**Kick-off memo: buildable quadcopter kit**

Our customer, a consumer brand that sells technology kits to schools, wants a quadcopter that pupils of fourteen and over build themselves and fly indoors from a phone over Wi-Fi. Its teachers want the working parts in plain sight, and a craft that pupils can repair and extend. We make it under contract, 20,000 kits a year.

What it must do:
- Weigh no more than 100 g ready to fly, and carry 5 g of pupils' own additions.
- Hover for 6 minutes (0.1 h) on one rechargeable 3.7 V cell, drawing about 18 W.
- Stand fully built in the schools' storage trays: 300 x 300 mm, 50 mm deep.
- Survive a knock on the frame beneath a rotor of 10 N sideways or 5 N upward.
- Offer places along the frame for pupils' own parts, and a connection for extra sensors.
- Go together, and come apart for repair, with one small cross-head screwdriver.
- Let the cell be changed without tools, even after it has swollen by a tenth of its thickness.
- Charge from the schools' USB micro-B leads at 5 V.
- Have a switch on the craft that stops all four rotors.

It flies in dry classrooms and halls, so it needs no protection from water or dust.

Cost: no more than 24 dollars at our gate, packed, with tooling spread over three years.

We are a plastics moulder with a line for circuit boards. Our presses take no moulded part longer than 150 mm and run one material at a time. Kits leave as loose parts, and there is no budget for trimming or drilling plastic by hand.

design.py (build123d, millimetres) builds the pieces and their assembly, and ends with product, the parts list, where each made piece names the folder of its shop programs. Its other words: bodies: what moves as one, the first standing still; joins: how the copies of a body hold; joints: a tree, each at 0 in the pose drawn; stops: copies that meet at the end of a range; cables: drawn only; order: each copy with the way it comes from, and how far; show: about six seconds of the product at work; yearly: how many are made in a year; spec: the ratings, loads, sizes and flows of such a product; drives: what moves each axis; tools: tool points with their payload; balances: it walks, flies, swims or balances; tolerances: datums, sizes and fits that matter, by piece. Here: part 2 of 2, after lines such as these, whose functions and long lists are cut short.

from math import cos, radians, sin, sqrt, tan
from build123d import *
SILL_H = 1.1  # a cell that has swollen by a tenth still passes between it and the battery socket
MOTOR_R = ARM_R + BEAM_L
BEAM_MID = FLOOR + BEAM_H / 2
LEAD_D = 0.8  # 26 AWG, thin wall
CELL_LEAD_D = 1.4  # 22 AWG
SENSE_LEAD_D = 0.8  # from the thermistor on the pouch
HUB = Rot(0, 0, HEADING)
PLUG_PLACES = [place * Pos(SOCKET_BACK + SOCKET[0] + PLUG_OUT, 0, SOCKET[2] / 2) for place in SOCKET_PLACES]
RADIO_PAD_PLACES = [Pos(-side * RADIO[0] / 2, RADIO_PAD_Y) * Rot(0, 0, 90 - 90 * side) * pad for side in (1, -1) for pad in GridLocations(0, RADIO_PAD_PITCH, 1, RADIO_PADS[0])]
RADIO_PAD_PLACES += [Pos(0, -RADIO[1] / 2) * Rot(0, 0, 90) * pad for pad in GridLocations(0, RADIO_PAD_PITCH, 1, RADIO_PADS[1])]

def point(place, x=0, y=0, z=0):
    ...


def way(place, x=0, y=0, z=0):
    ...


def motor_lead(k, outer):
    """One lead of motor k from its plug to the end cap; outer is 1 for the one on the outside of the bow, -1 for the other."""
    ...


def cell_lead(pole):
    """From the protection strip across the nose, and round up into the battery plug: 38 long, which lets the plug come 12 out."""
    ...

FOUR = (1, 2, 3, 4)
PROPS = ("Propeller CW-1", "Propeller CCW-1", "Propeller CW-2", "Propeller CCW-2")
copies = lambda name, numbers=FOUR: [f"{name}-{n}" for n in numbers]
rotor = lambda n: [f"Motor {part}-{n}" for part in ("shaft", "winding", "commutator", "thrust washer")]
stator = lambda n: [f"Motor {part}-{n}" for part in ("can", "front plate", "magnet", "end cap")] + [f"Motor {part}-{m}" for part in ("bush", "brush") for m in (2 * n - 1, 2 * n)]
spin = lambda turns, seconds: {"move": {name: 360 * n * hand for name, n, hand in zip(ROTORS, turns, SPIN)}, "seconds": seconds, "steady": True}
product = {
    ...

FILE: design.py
    # CELL 3.7 V (4.2 full), 5 A in the hover and 13.3 A at full throttle, of the cell's 15: cell, protection strip, 22 AWG leads, battery plug, J5.
    # VBAT: CELL through the 15 A fuse F1 to the board's inner plane, and back from the ground plane through a 2 milliohm shunt.
    # Motors 1 to 4, each 1.8 A steady, 3.3 A in bursts and 6 A if blocked: VBAT, J1 to J4, a 26 AWG pair each, and back through the low-side switches Q1 to Q4 (CSD16327Q3, over 10 A), each with its diode.
    # J1 to J4 all have plus on pin 1. The motors are bought in two hands: the clockwise ones have the white lead on the plug's pole 1, the anticlockwise ones the black.
    # The monitor U5 (I2C) reads the shunt through two sense tracks of its own and a filter. The processor ramps each start, holds the mean over 5 s to 2.5 A a motor, and shuts all four within 0.1 s when the current is 1 A over what the throttles explain: a blocked rotor.
    # +3V3, 0.3 A at most: CELL, 0.75 A fuse F2, step-up converter U6 to 5 V, which rides out the cell's sag, and the regulator U2; feeds the radio and processor U1, the inertial sensor U3 (I2C), U5 and the expansion socket J6.
    # VBUS 5 V, 0.25 A: USB socket J7 to the charger U4, which watches the thermistor on the pouch through the thin lead and J5's middle pole.
    # Stop: the slide switch SW1, on toward the nose, carries no motor current; it shuts down U2, and the gate pull-downs shut all four switches. There are no brakes, encoders or fans.
    "cables": [
        *[{"d": LEAD_D, "finish": finish, "through": motor_lead(k, outer)} for k in range(4) for outer, finish in ((1, "black plastic"), (-1, "white plastic"))],
        *[{"d": CELL_LEAD_D if pole else SENSE_LEAD_D, "finish": finish, "through": cell_lead(pole)} for pole, finish in ((1, "red plastic"), (0, "white plastic"), (-1, "black plastic"))],
    ],
    "order": [
        {"put": ["Hub-1"]},
        {"put": copies("Beam"), "from": [0, 0, 1], "travel": 20},
        *[step for n in FOUR for step in (
            {"group": f"motor pod {n}", "steps": [{"put": [f"Motor holder-{n}"]}, {"put": stator(n) + rotor(n), "from": [0, 0, 1], "travel": 15}]},
            {"put": [f"@motor pod {n}"], "from": [0, 0, 1], "travel": 12})],
        {"put": copies("Board post"), "from": [0, 0, 1], "travel": 12},
        {"group": "controller", "steps": [
            {"put": ["Flight board-1"]},
            {"put": ["Radio module-1", "Radio shield-1", "Radio antenna-1", *copies("Radio pad", range(1, len(RADIO_PAD_PLACES) + 1))], "from": [0, 0, 1], "travel": 10},
            {"put": ["Expansion socket-1", *copies("Motor socket"), *copies("Serial pin", (1, 2, 3))], "from": [0, 0, 1], "travel": 10},
            {"put": ["USB socket-1", "Battery socket-1"], "from": [0, 0, -1], "travel": 10},
            {"put": ["Power switch-1", "Power switch slider-1"], "from": [0, 0, -1], "travel": 10},
            {"put": ["Cell pad-1"], "from": [0, 0, -1], "travel": 10}]},
        {"put": ["@controller"], "from": [0, 0, 1], "travel": 20},
        {"put": copies("Board screw"), "from": [0, 0, 1], "travel": 25},
        *[{"put": [f"Motor plug-{n}"], "from": way(place, 1), "travel": 8} for n, place in zip(FOUR, PLUG_PLACES)],
        {"put": ["Cell-1", "Cell protection-1"], "path": [[0, 0, SILL_H + 0.1], point(HUB, 0, 55)]},
        {"put": ["Battery plug-1"], "from": way(HUB, 0, 1), "travel": 12},
        {"put": list(PROPS), "from": [0, 0, 1], "travel": 10},
    ],
    "show": [{"light": True, "seconds": 0.5}, spin((1, 1, 1, 1), 1), spin((5, 5, 5, 5), 1.5), spin((8, 7, 8, 7), 1), spin((11, 9, 10, 10), 1), spin((13, 11, 12, 12), 1)],
    "spec": {
        "grams": 74,
        "size": [None, None, 42], "volts": 3.7, "watts": 18, "run_hours": 0.1,  # in the hover
        "loads": [*[{"on": holder, "newtons": 0.4, "way": [0, 0, 1]} for holder in copies("Motor holder")],  # full thrust
                  *[{"on": "Beam-1", "newtons": newtons, "way": knock, "at": [MOTOR_R, 0, BEAM_MID]} for newtons, knock in ((5, [0, 0, 1]), (10, [0, 1, 0]))]],  # knocks on an arm's tip
    },
}
